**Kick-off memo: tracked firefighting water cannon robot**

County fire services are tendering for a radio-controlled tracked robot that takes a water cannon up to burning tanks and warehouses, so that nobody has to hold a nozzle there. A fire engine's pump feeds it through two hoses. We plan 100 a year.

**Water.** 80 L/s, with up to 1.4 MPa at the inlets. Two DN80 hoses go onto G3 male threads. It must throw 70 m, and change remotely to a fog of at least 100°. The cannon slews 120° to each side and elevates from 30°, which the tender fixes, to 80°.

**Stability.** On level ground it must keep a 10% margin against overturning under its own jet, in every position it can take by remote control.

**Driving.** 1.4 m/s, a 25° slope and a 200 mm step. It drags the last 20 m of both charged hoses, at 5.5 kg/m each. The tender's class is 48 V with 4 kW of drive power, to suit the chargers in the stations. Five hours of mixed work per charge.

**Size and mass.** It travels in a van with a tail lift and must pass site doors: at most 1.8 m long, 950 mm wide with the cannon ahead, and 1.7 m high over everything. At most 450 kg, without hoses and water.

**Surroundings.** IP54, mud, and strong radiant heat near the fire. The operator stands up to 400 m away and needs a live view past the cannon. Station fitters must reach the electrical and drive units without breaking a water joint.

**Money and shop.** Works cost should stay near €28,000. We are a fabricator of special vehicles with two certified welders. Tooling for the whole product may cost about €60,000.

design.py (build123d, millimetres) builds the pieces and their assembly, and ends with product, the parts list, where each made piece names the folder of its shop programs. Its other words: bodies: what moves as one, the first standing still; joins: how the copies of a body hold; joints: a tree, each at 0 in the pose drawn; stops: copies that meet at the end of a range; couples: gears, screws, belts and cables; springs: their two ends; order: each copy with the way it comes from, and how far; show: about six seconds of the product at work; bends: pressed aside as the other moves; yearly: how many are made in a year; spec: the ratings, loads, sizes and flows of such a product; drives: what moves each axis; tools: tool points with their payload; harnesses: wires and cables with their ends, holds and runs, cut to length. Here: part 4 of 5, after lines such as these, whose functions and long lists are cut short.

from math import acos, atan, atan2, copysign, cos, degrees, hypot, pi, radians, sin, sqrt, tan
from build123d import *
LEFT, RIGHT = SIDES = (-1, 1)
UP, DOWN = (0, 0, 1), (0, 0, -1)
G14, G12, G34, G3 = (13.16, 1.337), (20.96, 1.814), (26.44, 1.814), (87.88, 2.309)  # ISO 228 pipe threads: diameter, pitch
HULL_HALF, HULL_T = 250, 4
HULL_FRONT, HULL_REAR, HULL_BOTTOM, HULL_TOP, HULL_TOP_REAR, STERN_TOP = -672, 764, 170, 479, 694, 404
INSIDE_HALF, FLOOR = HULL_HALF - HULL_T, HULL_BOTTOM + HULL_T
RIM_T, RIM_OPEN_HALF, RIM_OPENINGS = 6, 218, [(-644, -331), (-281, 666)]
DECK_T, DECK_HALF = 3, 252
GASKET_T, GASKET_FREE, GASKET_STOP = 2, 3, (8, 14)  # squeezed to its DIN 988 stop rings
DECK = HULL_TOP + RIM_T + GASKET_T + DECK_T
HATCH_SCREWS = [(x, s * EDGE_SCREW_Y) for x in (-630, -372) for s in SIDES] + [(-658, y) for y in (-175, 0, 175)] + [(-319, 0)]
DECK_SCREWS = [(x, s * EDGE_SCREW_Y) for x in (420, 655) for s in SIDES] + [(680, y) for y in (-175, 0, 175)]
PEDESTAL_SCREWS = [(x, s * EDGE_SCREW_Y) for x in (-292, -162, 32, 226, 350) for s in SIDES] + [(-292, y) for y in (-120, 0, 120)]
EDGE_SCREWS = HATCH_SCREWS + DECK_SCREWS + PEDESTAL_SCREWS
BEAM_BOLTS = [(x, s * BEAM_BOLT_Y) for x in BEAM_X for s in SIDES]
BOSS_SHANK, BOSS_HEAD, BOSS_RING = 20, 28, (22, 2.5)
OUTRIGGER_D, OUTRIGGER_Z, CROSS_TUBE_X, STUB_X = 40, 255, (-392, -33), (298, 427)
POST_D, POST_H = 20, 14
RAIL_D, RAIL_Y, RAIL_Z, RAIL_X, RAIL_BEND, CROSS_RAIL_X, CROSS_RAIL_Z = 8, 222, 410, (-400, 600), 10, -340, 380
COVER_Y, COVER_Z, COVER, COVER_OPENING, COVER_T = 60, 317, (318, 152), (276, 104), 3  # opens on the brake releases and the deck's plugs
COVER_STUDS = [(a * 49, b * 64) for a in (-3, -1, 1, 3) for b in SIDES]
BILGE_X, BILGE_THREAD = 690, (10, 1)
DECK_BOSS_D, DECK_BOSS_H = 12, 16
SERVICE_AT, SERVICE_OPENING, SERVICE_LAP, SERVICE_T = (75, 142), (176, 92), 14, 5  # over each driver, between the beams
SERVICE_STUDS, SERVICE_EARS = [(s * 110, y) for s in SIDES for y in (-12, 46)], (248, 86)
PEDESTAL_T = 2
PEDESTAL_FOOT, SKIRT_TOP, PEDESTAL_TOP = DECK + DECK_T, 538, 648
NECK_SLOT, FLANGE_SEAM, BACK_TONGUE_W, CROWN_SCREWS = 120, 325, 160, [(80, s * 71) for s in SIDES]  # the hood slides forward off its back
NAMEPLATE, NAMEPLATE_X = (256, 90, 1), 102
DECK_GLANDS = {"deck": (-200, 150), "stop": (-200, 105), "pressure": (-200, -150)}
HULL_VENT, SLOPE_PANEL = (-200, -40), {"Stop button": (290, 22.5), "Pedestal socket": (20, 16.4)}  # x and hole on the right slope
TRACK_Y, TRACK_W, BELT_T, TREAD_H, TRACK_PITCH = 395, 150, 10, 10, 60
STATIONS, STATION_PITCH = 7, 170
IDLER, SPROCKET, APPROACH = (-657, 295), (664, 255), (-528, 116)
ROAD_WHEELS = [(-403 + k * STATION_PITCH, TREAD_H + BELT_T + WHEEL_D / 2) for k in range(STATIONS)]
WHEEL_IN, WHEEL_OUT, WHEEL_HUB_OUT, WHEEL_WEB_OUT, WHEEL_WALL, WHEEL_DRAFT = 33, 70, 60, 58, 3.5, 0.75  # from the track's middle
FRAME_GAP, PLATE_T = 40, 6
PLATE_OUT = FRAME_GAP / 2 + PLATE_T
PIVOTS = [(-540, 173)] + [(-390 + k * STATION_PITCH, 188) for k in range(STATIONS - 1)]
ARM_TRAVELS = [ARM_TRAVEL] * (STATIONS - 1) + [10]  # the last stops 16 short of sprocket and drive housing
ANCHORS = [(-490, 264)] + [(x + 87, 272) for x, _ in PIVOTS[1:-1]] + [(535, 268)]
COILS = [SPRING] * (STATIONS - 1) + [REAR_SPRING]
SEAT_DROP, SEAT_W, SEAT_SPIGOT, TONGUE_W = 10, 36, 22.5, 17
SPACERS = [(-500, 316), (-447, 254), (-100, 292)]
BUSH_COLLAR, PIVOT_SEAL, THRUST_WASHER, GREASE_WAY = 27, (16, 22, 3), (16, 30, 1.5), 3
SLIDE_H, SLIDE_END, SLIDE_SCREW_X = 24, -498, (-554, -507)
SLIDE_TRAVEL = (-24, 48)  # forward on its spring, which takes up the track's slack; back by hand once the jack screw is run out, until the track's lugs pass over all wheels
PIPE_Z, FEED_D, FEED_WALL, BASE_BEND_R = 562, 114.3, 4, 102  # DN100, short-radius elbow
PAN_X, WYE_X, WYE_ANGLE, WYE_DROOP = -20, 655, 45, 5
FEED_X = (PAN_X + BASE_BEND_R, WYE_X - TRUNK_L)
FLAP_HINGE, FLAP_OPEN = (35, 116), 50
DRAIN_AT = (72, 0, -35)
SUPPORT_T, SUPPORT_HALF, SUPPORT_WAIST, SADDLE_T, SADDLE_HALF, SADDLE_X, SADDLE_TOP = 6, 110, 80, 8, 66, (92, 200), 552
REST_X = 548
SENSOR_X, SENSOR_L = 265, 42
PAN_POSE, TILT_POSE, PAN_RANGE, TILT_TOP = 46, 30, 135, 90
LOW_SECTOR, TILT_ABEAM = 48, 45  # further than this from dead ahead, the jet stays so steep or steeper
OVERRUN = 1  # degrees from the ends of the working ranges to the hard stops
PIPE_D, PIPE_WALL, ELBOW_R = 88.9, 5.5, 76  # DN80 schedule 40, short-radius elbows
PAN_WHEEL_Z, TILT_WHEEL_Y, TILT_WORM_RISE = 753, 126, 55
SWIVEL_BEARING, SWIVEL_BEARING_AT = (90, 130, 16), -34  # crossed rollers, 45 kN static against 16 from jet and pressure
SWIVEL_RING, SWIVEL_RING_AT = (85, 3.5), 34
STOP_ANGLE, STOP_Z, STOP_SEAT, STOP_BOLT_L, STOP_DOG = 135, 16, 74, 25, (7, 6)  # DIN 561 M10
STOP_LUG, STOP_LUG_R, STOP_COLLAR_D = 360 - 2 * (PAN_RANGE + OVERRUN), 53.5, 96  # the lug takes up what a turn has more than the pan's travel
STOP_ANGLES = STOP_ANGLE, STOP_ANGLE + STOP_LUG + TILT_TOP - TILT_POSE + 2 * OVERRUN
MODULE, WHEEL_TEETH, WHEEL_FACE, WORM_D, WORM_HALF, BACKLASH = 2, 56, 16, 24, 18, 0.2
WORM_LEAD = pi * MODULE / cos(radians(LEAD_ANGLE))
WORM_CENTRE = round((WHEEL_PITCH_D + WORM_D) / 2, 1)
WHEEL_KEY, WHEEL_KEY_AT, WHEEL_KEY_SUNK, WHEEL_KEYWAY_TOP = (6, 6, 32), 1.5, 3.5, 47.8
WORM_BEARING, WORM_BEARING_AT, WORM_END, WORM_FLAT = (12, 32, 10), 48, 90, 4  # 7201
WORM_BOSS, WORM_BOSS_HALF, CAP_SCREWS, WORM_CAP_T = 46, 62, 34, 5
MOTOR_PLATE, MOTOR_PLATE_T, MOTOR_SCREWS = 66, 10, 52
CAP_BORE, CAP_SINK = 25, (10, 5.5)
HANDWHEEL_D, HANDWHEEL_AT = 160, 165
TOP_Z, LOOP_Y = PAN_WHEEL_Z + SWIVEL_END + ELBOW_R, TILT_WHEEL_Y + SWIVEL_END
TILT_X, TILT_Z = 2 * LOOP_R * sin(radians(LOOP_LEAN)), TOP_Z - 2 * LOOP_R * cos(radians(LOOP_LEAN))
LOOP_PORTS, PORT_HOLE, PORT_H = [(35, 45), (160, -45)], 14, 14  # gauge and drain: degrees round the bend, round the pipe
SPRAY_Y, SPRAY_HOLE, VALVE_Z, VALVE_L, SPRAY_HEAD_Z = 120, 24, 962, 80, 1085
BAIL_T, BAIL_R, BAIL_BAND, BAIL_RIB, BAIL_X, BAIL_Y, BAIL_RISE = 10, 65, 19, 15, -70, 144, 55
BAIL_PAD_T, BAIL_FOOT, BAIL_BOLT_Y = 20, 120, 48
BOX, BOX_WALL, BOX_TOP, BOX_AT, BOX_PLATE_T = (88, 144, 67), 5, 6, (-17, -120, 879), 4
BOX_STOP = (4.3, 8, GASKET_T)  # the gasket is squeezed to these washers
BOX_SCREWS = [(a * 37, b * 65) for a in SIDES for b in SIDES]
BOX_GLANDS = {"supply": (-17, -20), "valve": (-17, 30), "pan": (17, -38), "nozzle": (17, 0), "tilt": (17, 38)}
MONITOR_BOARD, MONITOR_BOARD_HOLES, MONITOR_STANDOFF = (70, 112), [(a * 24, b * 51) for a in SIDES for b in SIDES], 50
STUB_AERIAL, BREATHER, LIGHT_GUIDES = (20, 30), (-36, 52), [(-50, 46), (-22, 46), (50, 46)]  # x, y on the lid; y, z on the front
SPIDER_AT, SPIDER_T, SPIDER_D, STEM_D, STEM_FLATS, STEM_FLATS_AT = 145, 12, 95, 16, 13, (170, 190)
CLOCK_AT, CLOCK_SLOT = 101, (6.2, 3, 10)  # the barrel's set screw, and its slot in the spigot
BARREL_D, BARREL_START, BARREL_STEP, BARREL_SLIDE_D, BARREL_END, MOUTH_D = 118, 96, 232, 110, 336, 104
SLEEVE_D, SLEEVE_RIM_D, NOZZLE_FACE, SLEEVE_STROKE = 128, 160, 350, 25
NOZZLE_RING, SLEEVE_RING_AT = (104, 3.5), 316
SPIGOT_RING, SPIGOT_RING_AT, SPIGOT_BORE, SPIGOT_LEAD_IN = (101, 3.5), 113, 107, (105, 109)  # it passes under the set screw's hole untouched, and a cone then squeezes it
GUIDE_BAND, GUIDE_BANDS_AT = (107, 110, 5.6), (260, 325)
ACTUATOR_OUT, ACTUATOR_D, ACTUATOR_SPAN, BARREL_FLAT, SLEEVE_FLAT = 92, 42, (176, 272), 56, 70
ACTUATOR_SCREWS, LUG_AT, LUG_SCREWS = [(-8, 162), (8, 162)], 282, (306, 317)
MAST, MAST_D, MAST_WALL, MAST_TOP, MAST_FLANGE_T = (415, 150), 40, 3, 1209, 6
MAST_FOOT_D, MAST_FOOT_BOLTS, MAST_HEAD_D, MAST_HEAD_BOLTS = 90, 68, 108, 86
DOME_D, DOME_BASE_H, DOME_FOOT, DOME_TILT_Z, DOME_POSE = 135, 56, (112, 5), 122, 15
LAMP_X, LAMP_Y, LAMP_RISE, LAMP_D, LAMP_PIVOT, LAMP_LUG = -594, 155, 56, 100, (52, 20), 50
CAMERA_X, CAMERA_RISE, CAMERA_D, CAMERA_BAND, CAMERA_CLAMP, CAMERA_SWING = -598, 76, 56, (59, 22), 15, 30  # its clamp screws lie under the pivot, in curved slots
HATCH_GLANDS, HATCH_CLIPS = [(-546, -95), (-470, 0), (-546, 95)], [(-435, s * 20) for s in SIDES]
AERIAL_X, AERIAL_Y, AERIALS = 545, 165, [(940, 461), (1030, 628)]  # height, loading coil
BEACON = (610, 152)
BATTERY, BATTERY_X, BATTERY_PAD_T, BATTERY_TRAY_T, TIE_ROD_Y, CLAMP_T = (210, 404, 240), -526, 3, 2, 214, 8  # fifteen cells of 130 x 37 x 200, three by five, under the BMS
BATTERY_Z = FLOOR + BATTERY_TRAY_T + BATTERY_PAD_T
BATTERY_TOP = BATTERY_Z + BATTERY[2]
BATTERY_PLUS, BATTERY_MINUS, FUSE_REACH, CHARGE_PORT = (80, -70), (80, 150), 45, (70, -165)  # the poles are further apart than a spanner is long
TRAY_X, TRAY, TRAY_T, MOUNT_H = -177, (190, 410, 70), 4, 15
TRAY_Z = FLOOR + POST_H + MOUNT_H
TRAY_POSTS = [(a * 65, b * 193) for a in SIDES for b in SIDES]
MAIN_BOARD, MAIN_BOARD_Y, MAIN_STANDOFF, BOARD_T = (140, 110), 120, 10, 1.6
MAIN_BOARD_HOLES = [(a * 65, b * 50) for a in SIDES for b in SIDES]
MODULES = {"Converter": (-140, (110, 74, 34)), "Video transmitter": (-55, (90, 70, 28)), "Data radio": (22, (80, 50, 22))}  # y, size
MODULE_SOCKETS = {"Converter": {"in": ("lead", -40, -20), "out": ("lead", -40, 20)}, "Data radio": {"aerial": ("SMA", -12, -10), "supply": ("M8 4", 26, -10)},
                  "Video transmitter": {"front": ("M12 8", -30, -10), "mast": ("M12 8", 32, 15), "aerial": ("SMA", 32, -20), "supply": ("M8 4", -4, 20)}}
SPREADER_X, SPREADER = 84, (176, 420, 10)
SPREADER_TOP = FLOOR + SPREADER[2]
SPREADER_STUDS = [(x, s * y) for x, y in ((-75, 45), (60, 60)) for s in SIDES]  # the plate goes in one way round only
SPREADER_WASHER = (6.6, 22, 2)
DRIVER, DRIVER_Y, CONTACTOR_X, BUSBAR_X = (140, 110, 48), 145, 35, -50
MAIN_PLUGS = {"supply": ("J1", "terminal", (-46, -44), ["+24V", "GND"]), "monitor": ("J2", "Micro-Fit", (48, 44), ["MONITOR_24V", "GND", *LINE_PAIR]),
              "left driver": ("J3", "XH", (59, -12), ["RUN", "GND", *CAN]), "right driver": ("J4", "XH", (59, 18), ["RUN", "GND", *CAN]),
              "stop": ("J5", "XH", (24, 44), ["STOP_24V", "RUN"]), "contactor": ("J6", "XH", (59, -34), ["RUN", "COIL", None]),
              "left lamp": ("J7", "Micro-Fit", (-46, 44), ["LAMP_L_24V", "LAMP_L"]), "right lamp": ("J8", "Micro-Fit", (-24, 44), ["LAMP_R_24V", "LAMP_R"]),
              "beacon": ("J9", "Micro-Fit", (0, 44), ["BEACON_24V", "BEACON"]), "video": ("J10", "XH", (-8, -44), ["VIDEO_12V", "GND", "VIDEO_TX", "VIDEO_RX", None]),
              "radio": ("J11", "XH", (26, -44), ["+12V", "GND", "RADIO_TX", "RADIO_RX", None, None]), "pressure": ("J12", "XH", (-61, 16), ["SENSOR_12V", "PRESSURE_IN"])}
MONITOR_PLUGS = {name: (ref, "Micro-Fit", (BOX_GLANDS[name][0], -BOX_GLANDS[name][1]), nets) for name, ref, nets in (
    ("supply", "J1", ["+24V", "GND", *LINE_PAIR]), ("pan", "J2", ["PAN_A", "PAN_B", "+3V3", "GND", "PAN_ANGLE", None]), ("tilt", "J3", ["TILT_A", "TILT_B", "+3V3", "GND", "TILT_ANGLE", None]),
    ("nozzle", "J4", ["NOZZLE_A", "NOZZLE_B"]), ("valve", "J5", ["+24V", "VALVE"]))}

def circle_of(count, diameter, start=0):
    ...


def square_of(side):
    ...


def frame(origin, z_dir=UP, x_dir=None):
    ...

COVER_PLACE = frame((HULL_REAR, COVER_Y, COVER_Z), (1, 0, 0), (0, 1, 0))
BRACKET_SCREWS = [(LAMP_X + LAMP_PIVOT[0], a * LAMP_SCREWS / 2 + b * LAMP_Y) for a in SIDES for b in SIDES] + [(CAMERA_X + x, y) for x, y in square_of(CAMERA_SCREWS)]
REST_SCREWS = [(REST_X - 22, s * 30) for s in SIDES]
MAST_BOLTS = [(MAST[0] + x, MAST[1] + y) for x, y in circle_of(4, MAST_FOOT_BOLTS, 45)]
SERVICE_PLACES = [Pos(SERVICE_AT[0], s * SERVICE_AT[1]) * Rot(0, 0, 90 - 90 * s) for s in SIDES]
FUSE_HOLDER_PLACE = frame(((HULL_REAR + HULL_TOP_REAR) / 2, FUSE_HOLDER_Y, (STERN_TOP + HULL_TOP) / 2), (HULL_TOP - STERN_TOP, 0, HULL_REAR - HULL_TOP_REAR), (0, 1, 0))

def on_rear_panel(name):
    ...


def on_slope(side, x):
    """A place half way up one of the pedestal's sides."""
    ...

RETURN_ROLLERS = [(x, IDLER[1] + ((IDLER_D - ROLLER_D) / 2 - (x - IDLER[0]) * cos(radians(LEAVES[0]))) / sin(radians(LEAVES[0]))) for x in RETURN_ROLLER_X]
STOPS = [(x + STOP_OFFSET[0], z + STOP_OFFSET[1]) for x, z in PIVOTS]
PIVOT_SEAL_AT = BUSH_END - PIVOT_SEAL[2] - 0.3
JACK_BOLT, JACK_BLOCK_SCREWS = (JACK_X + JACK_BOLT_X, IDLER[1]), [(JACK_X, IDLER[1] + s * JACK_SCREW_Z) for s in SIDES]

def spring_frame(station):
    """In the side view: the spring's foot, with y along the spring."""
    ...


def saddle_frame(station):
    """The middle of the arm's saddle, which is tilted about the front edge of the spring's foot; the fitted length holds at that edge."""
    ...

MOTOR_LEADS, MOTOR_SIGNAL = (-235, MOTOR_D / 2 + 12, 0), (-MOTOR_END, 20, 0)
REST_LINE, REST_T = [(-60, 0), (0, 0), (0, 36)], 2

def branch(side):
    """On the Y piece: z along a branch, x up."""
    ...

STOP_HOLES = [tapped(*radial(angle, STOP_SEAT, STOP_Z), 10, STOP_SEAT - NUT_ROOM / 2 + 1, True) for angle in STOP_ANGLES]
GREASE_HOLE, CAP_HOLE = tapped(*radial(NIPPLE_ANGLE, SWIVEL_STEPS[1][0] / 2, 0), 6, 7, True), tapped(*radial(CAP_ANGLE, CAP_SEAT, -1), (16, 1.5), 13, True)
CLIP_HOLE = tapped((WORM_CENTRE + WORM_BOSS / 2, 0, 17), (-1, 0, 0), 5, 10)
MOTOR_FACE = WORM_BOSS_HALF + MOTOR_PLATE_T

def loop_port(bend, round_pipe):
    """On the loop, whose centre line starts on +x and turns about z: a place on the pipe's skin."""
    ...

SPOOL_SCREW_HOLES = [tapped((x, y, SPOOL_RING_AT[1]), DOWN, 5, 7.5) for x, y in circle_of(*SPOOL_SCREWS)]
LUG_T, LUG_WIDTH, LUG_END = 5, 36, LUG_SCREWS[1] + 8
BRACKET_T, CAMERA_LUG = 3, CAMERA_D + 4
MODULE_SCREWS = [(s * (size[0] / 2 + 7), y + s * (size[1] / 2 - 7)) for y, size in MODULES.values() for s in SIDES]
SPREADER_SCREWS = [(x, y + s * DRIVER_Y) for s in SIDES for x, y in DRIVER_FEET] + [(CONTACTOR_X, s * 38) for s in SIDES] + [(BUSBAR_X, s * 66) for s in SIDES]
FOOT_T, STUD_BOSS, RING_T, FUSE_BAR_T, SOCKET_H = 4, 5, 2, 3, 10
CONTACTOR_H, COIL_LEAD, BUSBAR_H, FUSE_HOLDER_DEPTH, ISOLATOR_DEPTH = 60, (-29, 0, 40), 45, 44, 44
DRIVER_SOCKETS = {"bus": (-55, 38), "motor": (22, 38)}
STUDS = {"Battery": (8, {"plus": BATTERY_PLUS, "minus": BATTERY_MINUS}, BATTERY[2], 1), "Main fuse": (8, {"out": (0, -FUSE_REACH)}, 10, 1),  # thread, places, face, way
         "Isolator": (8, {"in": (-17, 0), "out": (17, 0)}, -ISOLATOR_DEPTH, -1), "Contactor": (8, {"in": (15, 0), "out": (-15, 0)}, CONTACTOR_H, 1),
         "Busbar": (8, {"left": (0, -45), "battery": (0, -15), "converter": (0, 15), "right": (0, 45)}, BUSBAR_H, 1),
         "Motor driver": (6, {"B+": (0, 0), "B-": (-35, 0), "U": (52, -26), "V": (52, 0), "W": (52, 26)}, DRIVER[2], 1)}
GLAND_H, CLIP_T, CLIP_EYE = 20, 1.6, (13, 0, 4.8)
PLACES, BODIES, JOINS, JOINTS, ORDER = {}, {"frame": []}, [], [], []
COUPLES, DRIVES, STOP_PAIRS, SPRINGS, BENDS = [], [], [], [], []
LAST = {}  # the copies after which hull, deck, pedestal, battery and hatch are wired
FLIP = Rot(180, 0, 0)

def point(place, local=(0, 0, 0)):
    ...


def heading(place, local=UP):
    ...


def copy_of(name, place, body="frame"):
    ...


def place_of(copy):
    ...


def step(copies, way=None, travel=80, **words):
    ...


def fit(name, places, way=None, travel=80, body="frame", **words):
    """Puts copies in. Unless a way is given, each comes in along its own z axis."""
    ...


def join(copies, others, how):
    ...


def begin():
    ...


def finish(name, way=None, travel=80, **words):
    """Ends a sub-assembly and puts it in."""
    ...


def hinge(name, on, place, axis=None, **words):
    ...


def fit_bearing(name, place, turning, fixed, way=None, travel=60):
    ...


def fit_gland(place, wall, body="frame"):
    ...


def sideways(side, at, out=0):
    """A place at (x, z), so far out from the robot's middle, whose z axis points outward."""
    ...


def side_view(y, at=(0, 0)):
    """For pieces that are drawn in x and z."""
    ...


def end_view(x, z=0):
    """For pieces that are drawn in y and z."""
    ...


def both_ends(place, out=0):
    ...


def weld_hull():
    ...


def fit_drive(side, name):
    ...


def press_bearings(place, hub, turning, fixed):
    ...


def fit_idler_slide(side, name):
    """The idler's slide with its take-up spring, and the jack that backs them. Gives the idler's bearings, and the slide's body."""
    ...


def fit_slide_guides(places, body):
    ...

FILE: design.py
def fit_side_frame(side, name):
    """Builds one side's running gear between its plates, bolts it on, and gives its wheels."""
    y, out, inward, axles = side * TRACK_Y, (0, side, 0), (0, -side, 0), []
    screwed, guides = PIVOTS + STOPS + SPACERS + ANCHORS, [(x, IDLER[1]) for x in SLIDE_SCREW_X]
    from_inside = lambda places: [sideways(side, at, TRACK_Y - PLATE_OUT) * FLIP for at in places]
    from_outside = lambda places: [sideways(side, at, TRACK_Y + PLATE_OUT) for at in places]
    begin()
    plate = fit("Side plate", side_view(y - side * (PLATE_OUT - PLATE_T / 2)))
    fit("Pivot pin", [side_view(y, at) for at in PIVOTS], out)
    fit("Frame pin", [side_view(y, at) for at in STOPS + SPACERS], out)
    fit("Frame screw", from_inside(PIVOTS + STOPS + SPACERS))
    sleeves = fit("Stop sleeve", [side_view(y, at) for at in STOPS], out)
    fit("Thrust washer", [sideways(side, at, TRACK_Y - FRAME_GAP / 2) for at in PIVOTS])
    for k, pivot in enumerate(PIVOTS):
        body, place = f"{name} arm {k + 1}", side_view(y, pivot)
        begin()
        arm = fit({0: "Front arm", STATIONS - 1: "Rear arm"}.get(k, "Swing arm"), place, body=body)
        hinge(body, "frame", place, range=[0, ARM_TRAVELS[k]])
        for end in both_ends(place):
            bush = fit("Arm bush", end, body=body)
            join(bush, arm + fit("Pivot seal", end * Pos(0, 0, PIVOT_SEAL_AT), body=body), "press")
        for kind, at, turning in [("Road wheel", ROAD_WHEELS[k], f"{name} wheel {k + 1}")] + [("Roller", APPROACH, name + " approach roller")] * (k == 0):
            hub = fit("Arm hub", side_view(y, at), body=body)
            join(hub, arm, "press")
            axles.append((kind, *press_bearings(side_view(y, at), hub, turning, body)))
        finish(body, out)
        foot, length = side_view(y) * spring_frame(k) * Rot(-90, 0, 0), COILS[k]["fitted_length"]
        spring = fit("Rear spring" if k == STATIONS - 1 else "Spring", foot, travel=200)
        fit("Spring seat", foot * Pos(0, 0, length + SEAT_DROP) * FLIP, path=[heading(foot, (0, 0, 10)), [0, 80 * side, 0]])
        fit("Frame screw", from_inside([ANCHORS[k]]))
        SPRINGS.append({"copy": spring[0], "from": ["frame", point(foot, (0, 0, length))], "to": [body, point(side_view(y) * saddle_frame(k))]})
        STOP_PAIRS.extend({"joint": body, "at": at, "between": [arm[0], sleeves[k]]} for at in (0, ARM_TRAVELS[k]))
    for k, at in enumerate(RETURN_ROLLERS):
        begin()
        axles.append(("Roller", *press_bearings(side_view(y, at), fit("Roller hub", side_view(y, at)), f"{name} return roller {k + 1}", "frame")))
        finish(f"{name} roller hub {k + 1}", out)
    bearings, slide = fit_idler_slide(side, name)
    axles.append(("Idler", *bearings))
    STOP_PAIRS.append({"joint": slide, "at": -SLIDE_TRAVEL[0], "between": fit_slide_guides(from_inside(guides), slide)[:1] + plate})
    fit("Jack block screw", from_inside(JACK_BLOCK_SCREWS))
    fit("Slide screw", from_inside([JACK_BOLT]))
    fit("Thrust washer", [sideways(side, at, TRACK_Y + FRAME_GAP / 2 - THRUST_WASHER[2]) for at in PIVOTS])
    outriggers = [(x, OUTRIGGER_Z) for x in CROSS_TUBE_X + STUB_X]
    fit("Frame sleeve", [side_view(y, at) for at in outriggers], out)
    fit("Side plate", side_view(y + side * (PLATE_OUT - PLATE_T / 2)), out)
    fit("Frame screw", from_outside(screwed))
    fit_slide_guides(from_outside(guides), slide)
    fit("Jack block screw", from_outside(JACK_BLOCK_SCREWS))
    fit("Slide screw", from_outside([JACK_BOLT]))
    wheels = {}
    for kind, place, body, rings in axles:
        axle = fit("Axle", place, out, 110, body)
        wheels[body] = fit(kind, both_ends(place), body=body)
        join(axle, rings + wheels[body], "press")
        fit("Flange nut", both_ends(place, WHEEL_HUB_OUT), body=body)
    finish(name + " side frame", out, 200)
    fit("Frame bolt", from_outside(outriggers))
    return wheels


def fit_running_gear(side, name):
    sprocket, wheels = fit_drive(side, name), fit_side_frame(side, name)
    track = fit("Track", side_view(side * TRACK_Y), in_place="wound")  # an endless belt, laid over the wheels with the idler pushed back
    COUPLES.extend({"follows": body, "drive": name + " drive", "between": [pair[0], sprocket], "belt": track[0]} for body, pair in wheels.items())
    BENDS.extend([track[0], wheel] for wheel in [*wheels[name + " idler"], BODIES[name + " take-up"][0]])


TRAY_TOP, SPREADER_PLACE, BATTERY_PLACE = Pos(TRAY_X, 0, TRAY_Z + TRAY_T), Pos(SPREADER_X, 0, SPREADER_TOP), Pos(BATTERY_X, 0, BATTERY_Z)
MAIN_BOARD_PLACE = TRAY_TOP * Pos(0, MAIN_BOARD_Y, MAIN_STANDOFF)
FUSE_PLACE = BATTERY_PLACE * Pos(*BATTERY_PLUS, BATTERY[2] + STUD_BOSS)


def fit_battery():
    """It comes last: until then its bay is the way to the control tray."""
    fit("Battery pad", BATTERY_PLACE * Pos(0, 0, -BATTERY_PAD_T), travel=320)
    fit("Battery", BATTERY_PLACE, travel=320)
    fit("Tie rod", [Pos(BATTERY_X, s * TIE_ROD_Y, FLOOR + 263) for s in SIDES], travel=320)
    fit("Battery clamp", Pos(BATTERY_X, 0, BATTERY_TOP))
    fit("Small flange nut", [Pos(BATTERY_X, s * TIE_ROD_Y, BATTERY_TOP + CLAMP_T) for s in SIDES])
    fit("Main fuse", FUSE_PLACE)
    LAST["battery"] = fit("Terminal nut", FUSE_PLACE * Pos(0, 0, FUSE_BAR_T))[0]


def fit_electrics():
    fit("Rubber mount", [Pos(TRAY_X + x, y, FLOOR + POST_H) for x, y in TRAY_POSTS], travel=320)
    begin()
    fit("Control tray", Pos(TRAY_X, 0, TRAY_Z))
    for name, (y, _) in MODULES.items():
        fit(name, TRAY_TOP * Pos(0, y))
    fit("Module screw", [TRAY_TOP * Pos(x, y, FOOT_T) for x, y in MODULE_SCREWS])
    fit("Short standoff", [MAIN_BOARD_PLACE * Pos(x, y, -MAIN_STANDOFF) for x, y in MAIN_BOARD_HOLES])
    fit("Main board", MAIN_BOARD_PLACE)
    fit("Board screw", [MAIN_BOARD_PLACE * Pos(x, y, BOARD_T) for x, y in MAIN_BOARD_HOLES])
    finish("control tray", UP, 300)
    fit("Bracket screw", [TRAY_TOP * Pos(x, y) for x, y in TRAY_POSTS], travel=300)
    begin()
    fit("Heat spreader", SPREADER_PLACE * Pos(0, 0, -SPREADER[2]))
    fit("Motor driver", [SPREADER_PLACE * Pos(0, s * DRIVER_Y) for s in SIDES])
    fit("Contactor", SPREADER_PLACE * Pos(CONTACTOR_X, 0))
    fit("Busbar", SPREADER_PLACE * Pos(BUSBAR_X, 0))
    fit("Unit screw", [SPREADER_PLACE * Pos(x, y, FOOT_T) for x, y in SPREADER_SCREWS])
    finish("power plate", UP, 310)
    fit("Spreader washer", [SPREADER_PLACE * Pos(x, y) for x, y in SPREADER_STUDS], travel=320)
    fit("Small flange nut", [SPREADER_PLACE * Pos(x, y, SPREADER_WASHER[2]) for x, y in SPREADER_STUDS], travel=320)
    isolator, way_in = on_rear_panel("Isolator"), [[-135, 0, 0], [0, 20, 0], [0, 0, 180]]
    body = fit("Isolator", isolator, path=way_in)
    fit("Panel nut M22", isolator)
    join(fit("Isolator key", isolator), body, "press")
    fit("Charging socket", on_rear_panel("Charging socket"))
    fit("Panel nut M24", on_rear_panel("Charging socket") * Pos(0, 0, -HULL_T) * FLIP, path=way_in)
    fit("Converter fuse", FUSE_HOLDER_PLACE)
    fit("Panel nut M22", FUSE_HOLDER_PLACE * Pos(0, 0, -HULL_T) * FLIP, path=[heading(FUSE_HOLDER_PLACE, (0, 0, -FUSE_HOLDER_DEPTH)), [-70, 0, 0], [0, 0, 120]])
    LAST["hull"] = BODIES["frame"][-1]


def fit_terminal_nuts(*names):
    """Each bears on the cable lug of its stud; the out studs of isolator and contactor take two."""
    for name in names:
        d, places, z, way = STUDS[name]
        top = lambda stud: z + way * (STUD_BOSS + RING_T * (2 if stud == "out" and name in ("Isolator", "Contactor") else 1))
        seats = [unit * frame((*at, top(stud)), (0, 0, way)) for unit in PLACES[name] for stud, at in places.items() if at != BATTERY_PLUS]
        fit("Terminal nut" if d == 8 else "Small flange nut", seats, **({"path": [heading(seats[0], (0, 0, 60)), [0, 20, 0], [0, 0, 160]]} if way < 0 else {}))


def fit_boots():
    join(fit("Fuse boot", FUSE_PLACE), ["Main fuse-1"], "press")
    join(fit("Terminal boot", BATTERY_PLACE * Pos(*BATTERY_MINUS, BATTERY[2] + STUD_BOSS)), ["Battery-1"], "press")


def fit_covers():
    fit("Bilge plug", Pos(BILGE_X, 0, HULL_BOTTOM) * FLIP)
    fit("Cover gasket", COVER_PLACE * Pos(0, 0, GASKET_T / 2))
    fit("Rear cover", COVER_PLACE * Pos(0, 0, GASKET_T))
    fit("Small flange nut", [COVER_PLACE * Pos(*at, GASKET_T + COVER_T) for at in COVER_STUDS])
    for place in SERVICE_PLACES:
        fit("Service gasket", place * Pos(0, 0, DECK + GASKET_T / 2))
        fit("Service cover", place * Pos(0, 0, DECK + GASKET_T))
        fit("Small flange nut", [place * Pos(*at, DECK + GASKET_T + SERVICE_T) for at in SERVICE_STUDS])


def fit_pipework():
    wye = Pos(WYE_X, 0, PIPE_Z)
    begin()
    support = fit("Monitor support", Pos(0, 0, DECK))
    saddles = fit("Saddle", [end_view(x, PIPE_Z) for x in SADDLE_X], UP)
    join(fit("Support cheek", [side_view(s * (SADDLE_HALF + SADDLE_T / 2)) for s in SIDES], UP), support + saddles, "weld")
    pipe = fit("Feed pipe", end_view(FEED_X[0], PIPE_Z), UP)
    join(saddles, support + pipe, "weld")
    bend = fit("Base elbow", frame((PAN_X, 0, PIPE_Z + BASE_BEND_R), DOWN, (1, 0, 0)), (-1, 0, 0), 200)
    tail = fit("Pan tail", tail_place("pan"))
    casting = fit("Y piece", wye, (1, 0, 0))
    join(pipe, bend + casting, "weld")
    join(tail, bend, "weld")
    join(fit("Inlet", [wye * branch(s) for s in SIDES]), casting, "weld")
    port = frame((SENSOR_X, -FEED_D / 2, PIPE_Z), (0, -1, 0), (1, 0, 0))
    join(fit("Port boss", port), pipe, "weld")
    fit("Pressure sensor", port * Pos(0, 0, PORT_H))
    fit("Drain cock", wye * frame(DRAIN_AT, (1, 0, 0), (0, -1, 0)))
    for side, name in zip(SIDES, ("left flap", "right flap")):
        place = wye * branch(side)
        valve = step([copy_of("Check valve seat", place), copy_of("Check valve flap", place, name)], heading(place))
        hinge(name, "frame", place * Pos(FLAP_HINGE[0], 0, FLAP_HINGE[1]), heading(place, (0, -1, 0)), range=[0, FLAP_OPEN], holds_by="load")
        STOP_PAIRS.append({"joint": name, "at": 0, "between": valve})
        fit("Hose coupling", place)
    finish("pipework", UP, 60)
    fit("Support bolt", [Pos(x, y, DECK + SUPPORT_T) for x, y in BEAM_BOLTS])


def fit_deck():
    fit("Deck gasket", Pos(0, 0, HULL_TOP + RIM_T + GASKET_T / 2))
    fit("Stop ring", [Pos(x, y, HULL_TOP + RIM_T) for x, y in EDGE_SCREWS])
    fit("Boss O-ring", [Pos(x, y, DECK - DECK_T - 0.4 * BOSS_RING[1]) for x, y in BEAM_BOLTS])
    begin()
    deck = fit("Deck", Pos(0, 0, DECK - DECK_T))
    join(deck, fit("Mast pad", Pos(0, 0, DECK - DECK_T), DOWN) + fit("Deck boss", [Pos(*at, DECK - DECK_T) for at in REST_SCREWS], DOWN), "weld")
    join(deck, fit("Weld stud", [place * Pos(*at, DECK) for place in SERVICE_PLACES for at in SERVICE_STUDS]), "weld")
    GLANDS["mast"] = fit_gland(Pos(*MAST, DECK - DECK_T) * FLIP, DECK_T)[0]  # dome down, where a spanner reaches it with the mast on
    for name, at in DECK_GLANDS.items():
        GLANDS[name] = fit_gland(Pos(*at, DECK), DECK_T)[0]
    fit("Hull vent", Pos(*HULL_VENT, DECK))
    fit("Panel nut M24", Pos(*HULL_VENT, DECK - DECK_T) * FLIP)
    begin()
    mast = fit("Mast", Pos(*MAST, DECK + MAST_FLANGE_T))
    join(mast, fit("Mast foot", Pos(*MAST, DECK), DOWN) + fit("Mast head", Pos(*MAST, MAST_TOP - MAST_FLANGE_T)), "weld")
    finish("mast", UP)
    for x, y in MAST_BOLTS:
        fit("Deck screw", Pos(x, y, DECK + MAST_FLANGE_T), path=[[0, 0, 40], [3 * (x - MAST[0]), 3 * (y - MAST[1]), 0]])
    fit("Pipe rest", Pos(REST_X, 0, DECK))
    fit("Foot screw", [Pos(x, y, DECK + REST_T) for x, y in REST_SCREWS])
    dome, head = Pos(*MAST, MAST_TOP), Pos(*MAST, MAST_TOP + DOME_TILT_Z) * Rot(0, 0, DOME_POSE)
    unit = step([copy_of("Mast camera base", dome), copy_of("Mast camera yoke", dome * Rot(0, 0, DOME_POSE), "camera pan"), copy_of("Mast camera head", head, "camera tilt")], UP)
    fit("Unit screw", [dome * Pos(x, y, -MAST_FLANGE_T) * FLIP for x, y in circle_of(4, MAST_HEAD_BOLTS, 45)])
    hinge("camera pan", "frame", dome, range=[-175 - DOME_POSE, 175 - DOME_POSE])
    hinge("camera tilt", "camera pan", head, heading(head, (0, 1, 0)), range=[-20, 90])
    DRIVES.extend([{"joint": "camera pan", "by": unit[:2], "rated": 1, "peak": 1.5, "speed": 60}, {"joint": "camera tilt", "by": unit[1:], "rated": 0.5, "peak": 0.8, "speed": 40}])
    for name, at in (("Data aerial", (AERIAL_X, -AERIAL_Y)), ("Video aerial", (AERIAL_X, AERIAL_Y))):
        fit(name, Pos(*at, DECK))
    step([copy_of("Beacon base", Pos(*BEACON, DECK)), copy_of("Beacon lens", Pos(*BEACON, DECK))], UP)
    LAST["deck"] = fit("Panel nut M16", [Pos(x, y, DECK - DECK_T) * FLIP for x, y in ((AERIAL_X, -AERIAL_Y), (AERIAL_X, AERIAL_Y), BEACON)])[-1]
    finish("deck", UP, 60)
    fit("Edge screw", [Pos(x, y, DECK) for x, y in DECK_SCREWS])


def fit_pedestal_back():
    begin()
    back = fit("Pedestal back", Location())
    join(back, fit("Back foot", both_ends(Pos(0, 0, DECK + DECK_T / 2)), DOWN) + fit("Deck boss", [Pos(*at, PEDESTAL_TOP - 2 * PEDESTAL_T) for at in CROWN_SCREWS], DOWN), "weld")
    finish("pedestal back", UP, 340)
    fit("Deck screw", [Pos(x, y, PEDESTAL_FOOT) for x, y in PEDESTAL_SCREWS if x > FLANGE_SEAM])


def fit_pedestal():
    """It slides on from the front, under the monitor."""
    begin()
    flange = fit("Pedestal flange", Pos(0, 0, DECK))
    hood = fit("Pedestal hood", Rot(0, 0, -90))
    join(fit("Pedestal front", Location(), (-1, 0, 0)), hood + flange, "weld")
    join(hood, flange, "weld")
    join(fit("Nameplate", on_slope(LEFT, NAMEPLATE_X)), hood, "glue")
    for name, nut in (("Stop button", "Panel nut M22"), ("Pedestal socket", "Panel nut M16")):
        place = on_slope(RIGHT, SLOPE_PANEL[name][0])
        fit(name, place)
        fit(nut, place * Pos(0, 0, -PEDESTAL_T) * FLIP)
    finish("pedestal", (-1, 0, 0), 440)
    fit("Deck screw", [Pos(x, y, PEDESTAL_FOOT) for x, y in PEDESTAL_SCREWS if x < FLANGE_SEAM])
    LAST["pedestal"] = fit("Foot screw", [Pos(*at, PEDESTAL_TOP) for at in CROWN_SCREWS], travel=20)[-1]


LAMP_PLACES = [Pos(LAMP_X, s * LAMP_Y, DECK + LAMP_RISE) for s in SIDES]
CAMERA_PLACE = Pos(CAMERA_X, 0, DECK + CAMERA_RISE)


def fit_hatch():
    begin()
    bosses = [Pos(*at, DECK - DECK_T) for at in BRACKET_SCREWS] + [Pos(*at, DECK - DECK_T - DECK_BOSS_H) * FLIP for at in HATCH_CLIPS]
    join(fit("Hatch", Pos(0, 0, DECK - DECK_T)), fit("Deck boss", bosses, DOWN), "weld")
    fit("Lamp bracket", [Pos(LAMP_X + LAMP_PIVOT[0], s * LAMP_Y, DECK) * Rot(0, 0, 90) for s in SIDES])
    for side in SIDES:
        fit("Camera bracket", Pos(CAMERA_X, 0, DECK) * Rot(0, 0, side * 90))
    fit("Foot screw", [Pos(x, y, DECK + BRACKET_T) for x, y in BRACKET_SCREWS], travel=100)
    for lamp in LAMP_PLACES:
        step([copy_of("Lamp", lamp), copy_of("Lamp reflector", lamp * end_view(0))], UP)
    step([copy_of("Front camera", CAMERA_PLACE), copy_of("Front camera window", CAMERA_PLACE * end_view(-34))], UP)
    pivots = [(lamp * Pos(LAMP_PIVOT[0], 0, LAMP_PIVOT[1] - LAMP_RISE), LAMP_LUG) for lamp in LAMP_PLACES] + [(CAMERA_PLACE * Pos(0, 0, z), CAMERA_LUG) for z in (0, -CAMERA_CLAMP)]
    fit("Bracket screw", [end for place, lug in pivots for end in both_ends(place * side_view(0), lug / 2 + BRACKET_T)], travel=20)
    for name, at in zip(("left lamp", "camera", "right lamp"), HATCH_GLANDS):
        GLANDS[name] = fit_gland(Pos(*at, DECK), DECK_T)[0]
    for side, name, at in zip(SIDES, ("left lamp", "right lamp"), HATCH_CLIPS):
        holder = frame((*at, DECK - DECK_T - DECK_BOSS_H), DOWN, (0, side, 0))
        CLIPS[name] = fit("Cable clip", holder)[0]
        fit("Lug screw", holder * Pos(0, 0, CLIP_T))
    LAST["hatch"] = BODIES["frame"][-1]
    finish("hatch", UP, 60)
    fit("Edge screw", [Pos(x, y, DECK) for x, y in HATCH_SCREWS])


PAN = Pos(PAN_X, 0, 0) * Rot(0, 0, 180 + PAN_POSE)
PAN_SWIVEL = frame((0, 0, PAN_WHEEL_Z), UP, (-1, 0, 0))
TILT_SWIVEL = frame((TILT_X, TILT_WHEEL_Y, TILT_Z), (0, 1, 0), (-sin(radians(TILT_WORM_RISE)), 0, cos(radians(TILT_WORM_RISE))))
JET = Vector(cos(radians(TILT_POSE)), 0, sin(radians(TILT_POSE)))
NOZZLE = PAN * frame((TILT_X, 0, TILT_Z), JET, (0, -1, 0))
LOOP = PAN * frame((TILT_X / 2, LOOP_Y, (TOP_Z + TILT_Z) / 2), (TILT_Z - TOP_Z, 0, -TILT_X), (-TILT_X, 0, TOP_Z - TILT_Z))
WORM_AXIS = frame((WORM_CENTRE, 0, 0), (0, 1, 0), (1, 0, 0))
BOX_PLACE, VALVE_PLACE = PAN * Pos(*BOX_AT), PAN * Pos(0, SPRAY_Y, VALVE_Z)
MONITOR_BOARD_PLACE = BOX_PLACE * Pos(0, 0, MONITOR_STANDOFF + BOARD_T) * FLIP
TRAVELS = {"pan": [-PAN_RANGE - OVERRUN - PAN_POSE, PAN_RANGE + OVERRUN - PAN_POSE], "tilt": [-OVERRUN, TILT_TOP + OVERRUN - TILT_POSE]}
LUG_ANGLES = {"pan": STOP_ANGLE + 180 - PAN_POSE, "tilt": STOP_ANGLES[1] - STOP_LUG / 2 - OVERRUN}  # where key and lug stand in the body
GLANDS, CLIPS = {}, {}


def tail_place(name):
    return PAN * (PAN_SWIVEL if name == "pan" else TILT_SWIVEL) * Rot(0, 0, LUG_ANGLES[name])


def worm_turn(name):
    return Rot(0, 0, (180 - WHEEL_TEETH * LUG_ANGLES[name]) % 360)


def dress_tail(place, body):
    """Ring nut, bearing, key, worm wheel and stop collar go on over a tail's tip, and the tail nut clamps them."""
    begin()
    fit("Ring nut", place, body="pan")
    fit("Felt ring", place, travel=20, body="pan")
    finish(body + " ring nut", heading(place), 100)
    fit_bearing("Swivel bearing", place * Pos(0, 0, SWIVEL_BEARING_AT), body, "pan", travel=90)
    fit("Wheel key", place * Pos(SWIVEL_BEARING[0] / 2 - WHEEL_KEY_SUNK, 0, WHEEL_KEY_AT), heading(place, (1, 0, 0)), 30, body)
    wheel = fit("Worm wheel", place, body=body)
    collar = fit("Stop collar", place, body=body)
    fit("Tail nut", place, body=body)
    return wheel, collar


def close_swivel(name, place, shell, wheel, collar):
    """Fits the stop bolts, and the worm with its bearings, caps and motor. The pan has one bolt for both ends, and a plug for the other."""
    on_port = lambda port: place * frame(port["at"], -Vector(port["along"]), UP)
    bolts = fit("Stop bolt", [on_port(port) for port in STOP_HOLES[:2 if name == "tilt" else 1]], travel=27, body="pan")
    if name == "pan":
        fit("Slide screw", on_port(STOP_HOLES[1]), travel=20, body="pan")
    STOP_PAIRS.extend({"joint": name, "at": at, "between": [*collar, bolt]} for at, bolt in zip(TRAVELS[name], (bolts[-1], bolts[0])))
    fit("Grease nipple", on_port(GREASE_HOLE), travel=14, body="pan")
    axis, body = place * WORM_AXIS, name + " worm"
    worm = fit("Worm", axis * worm_turn(name), travel=120, body=body, lead=WORM_LEAD, at=point(axis))
    for end in both_ends(axis, WORM_BEARING_AT):
        inner, outer = fit_bearing("Worm bearing", end, body, "pan", travel=45)
        JOINS.extend([[inner, worm[0], "press"], [outer, shell, "press"]])
        fit("Worm shim", end * Pos(0, 0, WORM_BEARING[2]), travel=40, body="pan")
    front, back = both_ends(axis, WORM_BOSS_HALF)
    fit("Motor plate", front, travel=35, body="pan")
    fit("Worm cap", back, travel=20, body="pan")
    fit("Unit screw", [end * Pos(x, y, z) for end, z in ((front, MOTOR_PLATE_T - CAP_SINK[1]), (back, WORM_CAP_T)) for x, y in square_of(CAP_SCREWS)], travel=20, body="pan")
    face = axis * Pos(0, 0, MOTOR_FACE)
    motor = step([copy_of(f"{name.title()} motor", face, "pan"), copy_of(f"{name.title()} motor output", face * worm_turn(name), body)], heading(face), 25)
    seats = [face * Pos(x, y, 4) for x, y in square_of(MOTOR_SCREWS)]
    holder = seats[1] * Rot(0, 0, 90) if name == "tilt" else place * frame(CLIP_HOLE["at"], (1, 0, 0), (0, 1, 0))
    CLIPS[name] = fit("Cable clip", holder, travel=20, body="pan")[0]
    if name == "tilt":
        seats[1] = holder * Pos(0, 0, CLIP_T)
    else:
        fit("Lug screw", holder * Pos(0, 0, CLIP_T), travel=20, body="pan")
    fit("Unit screw", seats, travel=20, body="pan")
    hinge(body, "pan", axis)
    COUPLES.append({"follows": body, "drive": name, "ratio": WHEEL_TEETH, "between": worm + wheel})
    DRIVES.append({"joint": name, "by": motor, "rated": 150, "peak": 190, "speed": 6})  # the worm passes 46%; the peak is at the bridge's 3.2 A

def fit_nozzle():
    fit("Spigot O-ring", NOZZLE * Pos(0, 0, SPIGOT_RING_AT), body="tilt")
    begin()
    fit("Barrel", NOZZLE, body="tilt")
    fit("Nozzle O-ring", NOZZLE * Pos(0, 0, SLEEVE_RING_AT), body="tilt")
    for at in GUIDE_BANDS_AT:
        fit("Guide band", NOZZLE * Pos(0, 0, at), body="tilt")
    begin()
    fit("Spider", NOZZLE * Pos(0, 0, SPIDER_AT), body="tilt")
    fit("Baffle stem", NOZZLE, body="tilt")
    fit("Stem nut", NOZZLE * Pos(0, 0, SPIDER_AT) * FLIP, body="tilt")
    finish("spider", heading(NOZZLE, DOWN), 230)
    fit("Spider circlip", NOZZLE * Pos(0, 0, SPIDER_AT), heading(NOZZLE, DOWN), body="tilt")
    fit("Baffle", NOZZLE, body="tilt")
    fit("Pattern sleeve", NOZZLE, travel=130, body="sleeve")
    finish("nozzle", heading(NOZZLE), 45)
    fit("Barrel set screw", NOZZLE * end_view(BARREL_SLIDE_D / 2 - CLOCK_SLOT[1] + 8, CLOCK_AT), travel=20, body="tilt")
    fit("Sleeve lug", NOZZLE, heading(NOZZLE, (1, 0, 0)), body="sleeve")
    fit("Foot screw", [NOZZLE * end_view(SLEEVE_FLAT + LUG_T, z) for z in LUG_SCREWS], body="sleeve")
    actuator = step([copy_of("Nozzle actuator", NOZZLE, "tilt"), copy_of("Nozzle actuator rod", NOZZLE, "sleeve")], heading(NOZZLE, (1, 0, 0)))
    fit("Unit screw", [NOZZLE * Pos(0, y) * end_view(BARREL_FLAT + 5, z) for y, z in ACTUATOR_SCREWS], body="tilt")
    fit("Deck screw", NOZZLE * Pos(ACTUATOR_OUT, 0, LUG_AT + LUG_T), body="sleeve")
    JOINTS.append({"name": "sleeve", "type": "slide", "on": "tilt", "moves": "sleeve", "at": point(NOZZLE, (0, 0, LUG_AT)), "axis": heading(NOZZLE), "range": [0, SLEEVE_STROKE]})
    DRIVES.append({"joint": "sleeve", "by": actuator, "rated": 1000, "peak": 1500, "speed": 4})


def fit_monitor():
    pan, tilt, leftward = PAN * PAN_SWIVEL, PAN * TILT_SWIVEL, heading(PAN, (0, 1, 0))
    # A low jet abeam leaves 1.17 against tipping, with lean and reaction still unmeasured, so comparators on the monitor board, wet or dry and whatever the controller asks, bar the pan from leaving LOW_SECTOR
    # until the jet is up at TILT_ABEAM, and the tilt from sinking there. The worms lock themselves, so the stop button can only freeze a pose that is safe.
    hinge("pan", "frame", pan, range=TRAVELS["pan"], after={"tilt": TILT_ABEAM - TILT_POSE})
    hinge("tilt", "pan", tilt, heading(tilt, DOWN), range=TRAVELS["tilt"])
    pan_gear = dress_tail(tail_place("pan"), "frame")
    begin()
    run = (fit("Swivel body", pan, body="pan") + fit("Elbow", PAN * frame((0, 0, TOP_Z - ELBOW_R), UP, (0, 1, 0)), body="pan")
           + fit("Top spool", PAN * frame((0, 0, TOP_Z), (0, 1, 0), UP), body="pan") + fit("Loop", LOOP, leftward, body="pan")
           + fit("Swivel body", tilt, heading(PAN, (1, 0, 0)), 150, "pan"))
    JOINS.extend([a, b, "weld"] for a, b in zip(run, run[1:]))  # TIG, purged; the seal bores are bored to size afterwards
    ports = [LOOP * loop_port(*port) for port in LOOP_PORTS]
    join(fit("Port boss", ports, body="pan"), run[3:4], "weld")
    join(fit("Spray boss", PAN * Pos(0, SPRAY_Y, TOP_Z + PIPE_D / 2), body="pan"), run[2:3], "weld")
    join(fit("Bail pad", PAN * Pos(0, 0, TOP_Z), heading(PAN, (-1, 0, 0)), body="pan"), run[2:3], "weld")
    stay = fit("Box stay", PAN * end_view(BOX_AT[0]), heading(PAN, (0, -1, 0)), body="pan")
    join(stay, run[1:2] + fit("Box plate", BOX_PLACE, body="pan"), "weld")
    for swivel in (pan, tilt):
        fit("Swivel O-ring", swivel * Pos(0, 0, SWIVEL_RING_AT), heading(swivel, DOWN), 90, "pan")
    for seat in (place_of(run[2]) * frame(hole["at"], UP, (*hole["at"][:2], 0)) for hole in SPOOL_SCREW_HOLES):
        fit("Ring screw", seat, body="pan", path=[heading(seat, (0, 0, 8)), heading(seat, (60, 0, 0))])
    begin()
    tail = fit("Tilt tail", tail_place("tilt"), body="tilt")
    elbow = fit("Elbow", PAN * frame((TILT_X, ELBOW_R, TILT_Z), (0, -1, 0), JET), body="tilt")
    join(elbow, tail + fit("Nozzle spigot", NOZZLE, body="tilt"), "weld")  # the tail is turned to size between the two welds
    tilt_gear = dress_tail(tail_place("tilt"), "tilt")
    finish("outlet", path=[heading(tilt, (0, 0, -70)), heading(PAN, (14, -20, 0)), heading(PAN, (200, 0, 0))])
    close_swivel("tilt", tilt, run[-1], *tilt_gear)
    for swivel in (pan, tilt):
        cap = swivel * frame(CAP_HOLE["at"], -Vector(CAP_HOLE["along"]))
        fit("Inspection cap", cap, body="pan", path=[heading(cap, (0, 0, 8)), [0, 0, -150]])
    finish("monitor", UP, 160)
    close_swivel("pan", pan, run[0], *pan_gear)
    wheel = pan * WORM_AXIS * worm_turn("pan") * Pos(0, 0, HANDWHEEL_AT) * Rot(0, 0, 180)
    fit("Handwheel", wheel, body="pan worm")
    join(fit("Handwheel pin", wheel * end_view(-15, 10), travel=40, body="pan worm"), ["Pan motor output-1"], "press")
    fit_nozzle()
    fit("Drain plug", ports[1] * Pos(0, 0, PORT_H), travel=15, body="pan")
    step([copy_of("Spray valve", VALVE_PLACE, "pan"), copy_of("Spray valve coil", VALVE_PLACE, "pan")], path=[[0, 0, 8 * G34[1]], [0, 0, 80]], lead=G34[1], at=point(VALVE_PLACE))
    fit("Pressure gauge", ports[0] * Pos(0, 0, PORT_H), body="pan")
    bail = PAN * Pos(0, BAIL_Y) * end_view(BAIL_X, TOP_Z)
    fit("Lifting bail", bail, heading(bail, DOWN), body="pan")
    fit("Bail bolt", [bail * Pos(s * BAIL_BOLT_Y, 0, -BAIL_T) * FLIP for s in SIDES], body="pan")
    fit("Spray nipple", VALVE_PLACE * Pos(0, 0, VALVE_L), body="pan")
    fit("Spray head", PAN * Pos(0, SPRAY_Y, SPRAY_HEAD_Z), body="pan")
    fit("Spray cap", PAN * Pos(0, SPRAY_Y, SPRAY_HEAD_Z), body="pan")
    for name, at in BOX_GLANDS.items():
        under = BOX_PLACE * Pos(*at, -BOX_PLATE_T) * FLIP
        if name == "supply":
            fit("Box socket", under, travel=15, body="pan")
            fit("Panel nut M16", BOX_PLACE * Pos(*at), body="pan")
        else:
            GLANDS[name] = fit_gland(under, BOX_PLATE_T, "pan")[0]
    fit("Long standoff", [BOX_PLACE * Pos(*at) for at in MONITOR_BOARD_HOLES], body="pan")
    fit("Monitor board", MONITOR_BOARD_PLACE, UP, body="pan")
    fit("Board screw", [BOX_PLACE * Pos(*at, MONITOR_STANDOFF + BOARD_T) for at in MONITOR_BOARD_HOLES], body="pan")
    fit("Box gasket", BOX_PLACE * Pos(0, 0, BOX_STOP[2] / 2), body="pan")
    fit("Stop washer", [BOX_PLACE * Pos(*at) for at in BOX_SCREWS], body="pan")
    seat = BOX_PLACE * Pos(0, 0, BOX_STOP[2])
    begin()
    lid = fit("Monitor box", seat, body="pan")
    fit("Stub aerial", seat * Pos(*STUB_AERIAL, BOX[2]), body="pan")
    on_front = lambda y, z: seat * Pos(0, y) * end_view(BOX[0] / 2, z)
    fit("Breather", on_front(*BREATHER), body="pan")
    join(fit("Light guide", [on_front(*at) for at in LIGHT_GUIDES], body="pan"), lid, "glue")  # clear silicone, which seals them
    finish("box lid", UP)
    for x, y in BOX_SCREWS:
        fit("Box screw", BOX_PLACE * Pos(x, y, -BOX_PLATE_T) * FLIP, body="pan", path=[[0, 0, -26], heading(PAN, (0, -150, 0))])


weld_hull()
fit_running_gear(LEFT, "left")
fit_running_gear(RIGHT, "right")
fit_electrics()
fit_terminal_nuts("Isolator", "Contactor", "Busbar", "Motor driver")
fit_deck()
fit_covers()
fit_pipework()
fit_pedestal_back()
fit_monitor()
fit_pedestal()
fit_battery()
fit_terminal_nuts("Battery", "Main fuse")
fit_boots()
fit_hatch()


# ---------------------------------------------------------------- wiring
# 48 V, battery, 83 A rated: fuse 125 A, isolator, contactor, both motor drivers, back by the busbar; 25 mm2 (Power loom, links)
#     track motors: their drivers, 3 x 10 mm2 (phases); their brakes and encoders: the drivers' M12 sockets (feedback)
#     charging, 20 A: socket to the battery's fused port, 4 mm2 (Power loom)
#     converter: fuse 15 A beside the isolator (Fuse link), 2.5 mm2 (Power loom)
# 24 V, converter, 15 A: main board J1 (Board supply)
#     stop button J5, fuse 1 A (Stop lead): opens RUN, which feeds the contactor's coil J6, enables the drivers J3, J4 and switches the monitor's
#     supply J2; the brakes then fall in, and the worms hold
#     lamps J7, J8, fuses 1.5 A, and beacon J9, fuse 0.5 A: low-side switches
#     monitor board: J2, fuse 7 A, with an RS-485 line apart from the drivers' CAN (Monitor feed, Pan loop, Box lead); its H-bridges drive pan, tilt
#     and nozzle, its switch the spray valve; the encoders of pan and tilt count all 43 and 10 turns of their worms, and share their motors' cables
# 12 V for control, main board: data radio J11; pressure sensor J12, fuse 0.125 A
# 12 V for video, main board, from a regulator of its own: video transmitter J10, fuse 3 A, and from that, each limited by itself, both cameras
# 3.3 V, on each board: controller, transceivers, encoders, the lean sensor, the monitor's receiver

FREE_LENGTHS = {  # from each end or hold to the next, in the order of the runs
    "Power loom": [170, 114, 114, 114, 114, 114, 114, 114, 114, 180, 185, 215, 160, 180, 127, 135, 350, 375, 250, 365, 170],
    "Board supply": [300],
    "Fuse link": [108],
    "Contactor coil": [320],
    "Left plus link": [130],
    "Left minus link": [83],
    "Left phases": [320, 320, 335],
    "Left feedback": [285],
    "Left bus": [380],
    "Right plus link": [130],
    "Right minus link": [83],
    "Right phases": [320, 320, 320],
    "Right feedback": [260],
    "Right bus": [290],
    "Video transmitter lead": [165],
    "Data radio lead": [125],
    "Signal loom": [240, 125, 125, 125, 125, 125, 135, 460, 190],
    "Mast camera feed": [435, 125, 125, 125, 125, 315],
    "Data coax": [420, 112, 172, 162, 170],
    "Left lamp feed": [170, 250],
    "Right lamp feed": [145, 255],
    "Front camera feed": [410],
    "Mast camera": [735, 215],
    "Monitor feed": [360, 315],
    "Stop lead": [570, 310],
    "Pressure lead": [505, 440],
    "Left lamp": [74, 155, 335],
    "Right lamp": [74, 155, 340],
    "Front camera": [92, 405],
    "Box lead": [28],
    "Pan loop": [210, 730],
    "Pan cable": [43, 400],
    "Tilt cable": [43, 295, 155],
    "Nozzle cable": [43, 335],
    "Valve cable": [43, 260],
    "Receiver lead": [85],
}
HARNESSES = []
FORWARD, REARWARD = (-1, 0, 0), (1, 0, 0)
COLOURS, PHASES = ["brown", "blue", "white", "black", "grey"], {"U": "yellow", "V": "green", "W": "blue"}
RED, RETURN = "25 mm2 silicone red", "25 mm2 silicone black"


def end_on(copy, by, at, out, row=None, **words):
    place = place_of(copy)
    return {"on": copy, "by": by, "at": point(place, at), "out": heading(place, out), **({"row": heading(place, row)} if row else {}), **words}


def ring(copy, stud, out, under=0, **words):
    size, places, z, way = STUDS[copy.rsplit("-", 1)[0]]
    return end_on(copy, f"ring M{size}", (*places[stud], z + way * (STUD_BOSS + under)), out, (0, 0, way), **words)


def on_module(name, socket):
    by, x, y = MODULE_SOCKETS[name][socket]
    return end_on(name + "-1", by, (x, y, MODULES[name][1][2] + SOCKET_H), UP, (0, 1, 0), keyed="labelled")


def on_board(name, board="Main board", **words):
    return {"board": board + "-1", "ref": (MAIN_PLUGS if board == "Main board" else MONITOR_PLUGS)[name][0], "keyed": "labelled", **words}


def rail_ties(side, xs, inboard, above):
    return [{"tie": f"Cable rail-{SIDES.index(side) + 1}", "at": [x, side * (RAIL_Y - inboard), RAIL_Z + above], "along": REARWARD} for x in xs]


def clip(name):
    place = place_of(CLIPS[name])
    return {"by": CLIPS[name], "at": point(place, CLIP_EYE), "along": heading(place, (0, 1, 0))}


def gland(name):
    place = place_of(GLANDS[name])
    return {"by": GLANDS[name], "at": point(place, (0, 0, 6)), "along": heading(place)}


def plug_pair(by, at, out, first, second, after):
    """The halves of an inline plug between two harnesses' ends; the first's cable leaves along out."""
    return [{"by": by, "at": list(at), "out": [way * v for v in out], "row": list(UP), "mates": other, "after": after, "keyed": "labelled", "fitted_in_place": way > 0}
            for way, other in ((1, second), (-1, first))]


def cores(plug, *amps):
    return [[net, str(k + 1), str(k + 1), COLOURS[k], (*amps, 0.05, 0.05, 0.05)[k]] for k, net in enumerate(plug[3]) if net]


def harness(name, after, ends, holds, runs, **conductors):
    lengths = iter(FREE_LENGTHS[name])
    runs = [[part for item in run[:-1] for part in ([item, next(lengths)] if isinstance(item, str) else [item])] + run[-1:] for run in runs]
    HARNESSES.append({"name": name, "after": after, "ends": ends, "holds": holds, "runs": runs, **conductors})


def single(name, after, first, way, last, wires=None, **cable):
    """A harness of one run; way lists its points and holds."""
    holds = {f"h{k}": item for k, item in enumerate(way) if isinstance(item, dict)}
    run = ["a", *[f"h{k}" if isinstance(item, dict) else item for k, item in enumerate(way)], "b"]
    harness(name, after, {"a": first, "b": last}, holds, [run], **({"wires": wires} if wires else {"cables": [{"from": "a", "to": "b", **cable}]}))


def cover_run(part, cover):
    """Covers the start of the last harness's one run, or all of it."""
    run = HARNESSES[-1]["runs"][0]
    HARNESSES[-1]["runs"] = [{"via": run[part], "cover": cover}] + ([run[part.stop - 1:]] if part.stop else [])


def wire_power(after):
    ties = {f"t{k + 1}": tie for k, tie in enumerate(rail_ties(LEFT, range(-320, 561, 110), 13, 0))}
    ends = {"fuse": ring("Main fuse-1", "out", REARWARD, after=LAST["battery"]), "minus": ring("Battery-1", "minus", REARWARD, after=LAST["battery"]),
            "port": end_on("Battery-1", "XT90", (*CHARGE_PORT, BATTERY[2] + 8), REARWARD, (0, 1, 0), after=LAST["battery"]),
            "socket": end_on("Charging socket-1", "solder", (0, 0, -28), DOWN, REARWARD, pitch=9),
            "isolator in": ring("Isolator-1", "in", (0, 1, 0)), "isolator out": ring("Isolator-1", "out", (0, 1, 0)),
            "contactor": ring("Contactor-1", "in", REARWARD), "tap": end_on("Converter fuse-1", "lead", (0, 0, -FUSE_HOLDER_DEPTH), DOWN),
            "busbar": ring("Busbar-1", "battery", FORWARD), "return": ring("Busbar-1", "converter", FORWARD), "converter": on_module("Converter", "in")}
    runs = [["fuse", *ties, "isolator in"], ["t9", "isolator out"], ["t9", "socket"], ["minus", "c1", "c2", "t1"], ["port", "t1"], ["t3", [-50, -60, 320], "busbar"],
            ["t3", [-50, -20, 320], "return"], ["t3", [-190, -185, 380], "converter"], ["t7", [240, -80, 350], "contactor"], ["t9", "tap"]]
    across = {f"c{k + 1}": {"tie": "Cross rail-1", "at": [CROSS_RAIL_X, y, CROSS_RAIL_Z + 8.6], "along": (0, -1, 0)} for k, y in enumerate((60, -110))}
    harness("Power loom", after, ends, ties | across, runs, wires=[
        ["BATTERY", "fuse.1", "isolator in.1", RED, 88], ["+48V", "isolator out.1", "contactor.1", RED, 88], ["GND", "minus.1", "busbar.1", RETURN, 88],
        ["FUSED_48V", "tap.1", "converter.1", "2.5 mm2 silicone red", 8], ["GND", "return.1", "converter.2", "2.5 mm2 silicone black", 8],
        ["CHARGE+", "socket.1", "port.1", "4 mm2 silicone orange", 20], ["CHARGE-", "socket.2", "port.2", "4 mm2 silicone blue", 20]])
    single("Board supply", after, on_module("Converter", "out"), [[-240, -20, 330]], on_board("supply"), [["+24V", "a.1", "b.1", "2.5 mm2 red", 9], ["GND", "a.2", "b.2", "2.5 mm2 black", 9]])
    single("Fuse link", after, ring("Isolator-1", "out", (1, 0, 0), RING_T), [], end_on("Converter fuse-1", "lead", (9.5, 0, 6 - FUSE_HOLDER_DEPTH), (1, 0, 0)),
           [["+48V", "a.1", "b.1", "10 mm2 silicone red", 8]])
    single("Contactor coil", after, end_on("Contactor-1", "lead", COIL_LEAD, FORWARD), [[60, 30, 280], [CROSS_TUBE_X[1], 60, 290], [-85, 78, 300]], on_board("contactor"),
           kind="2x0.25 cable", d=4, cores=cores(MAIN_PLUGS["contactor"], 0.2, 0.2))
    for k, (side, name) in enumerate(zip(SIDES, ("Left", "Right"))):
        driver, motor, outward, inward, plug = f"Motor driver-{k + 1}", f"Drive motor-{k + 1}", (0, side, 0), (0, -side, 0), name.lower() + " driver"
        single(name + " plus link", after, ring("Contactor-1", "out", outward, k * RING_T), [], ring(driver, "B+", inward), [["DRIVE", "a.1", "b.1", RED, 42]])
        single(name + " minus link", after, ring("Busbar-1", name.lower(), outward), [], ring(driver, "B-", inward), [["GND", "a.1", "b.1", RETURN, 42]])
        ends = {"motor": end_on(motor, "lead", MOTOR_LEADS, FORWARD, DOWN, pitch=14), **{phase: ring(driver, phase, REARWARD) for phase in PHASES}}
        harness(name + " phases", after, ends, {}, [["motor", phase] for phase in PHASES],
                wires=[[f"{name} {phase}", f"motor.{n + 1}", phase + ".1", "10 mm2 silicone " + PHASES[phase], 48] for n, phase in enumerate(PHASES)])
        feedback, bus = (end_on(driver, by, (*DRIVER_SOCKETS[key], DRIVER[2] + SOCKET_H), UP) for key, by in (("motor", "M12 8"), ("bus", "M12 4")))
        single(name + " feedback", after, end_on(motor, "lead", MOTOR_SIGNAL, FORWARD), [[170, side * DRIVER_Y + 45, 345]], feedback, kind="8x0.25 screened cable", d=6.2, amps=1)
        single(name + " bus", after, bus, [[-50, 80 + 45 * side, 350]], on_board(plug), kind="4x0.25 screened cable", d=5.2, cores=cores(MAIN_PLUGS[plug], 0.1, 0.1))
    for plug, module, amps in (("video", "Video transmitter", 2.1), ("radio", "Data radio", 0.2)):
        single(module + " lead", after, on_module(module, "supply"), [], on_board(plug), kind="4x0.34 cable", d=4.8, cores=cores(MAIN_PLUGS[plug], amps, amps))


MAST_PLUGS = plug_pair("M12 8", (590, 60, 410), FORWARD, "Mast camera.b", "Mast camera feed.b", "@deck")
HATCH_PLUGS = {name: plug_pair(by, at, (0, -1, 0), name + ".b", name + " feed.a", LAST["battery"]) for name, by, at in (
    ("Left lamp", "Superseal 2", (-400, 90, 445)), ("Right lamp", "Superseal 2", (-400, 90, 400)), ("Front camera", "M12 8", (-365, 20, 425)))}
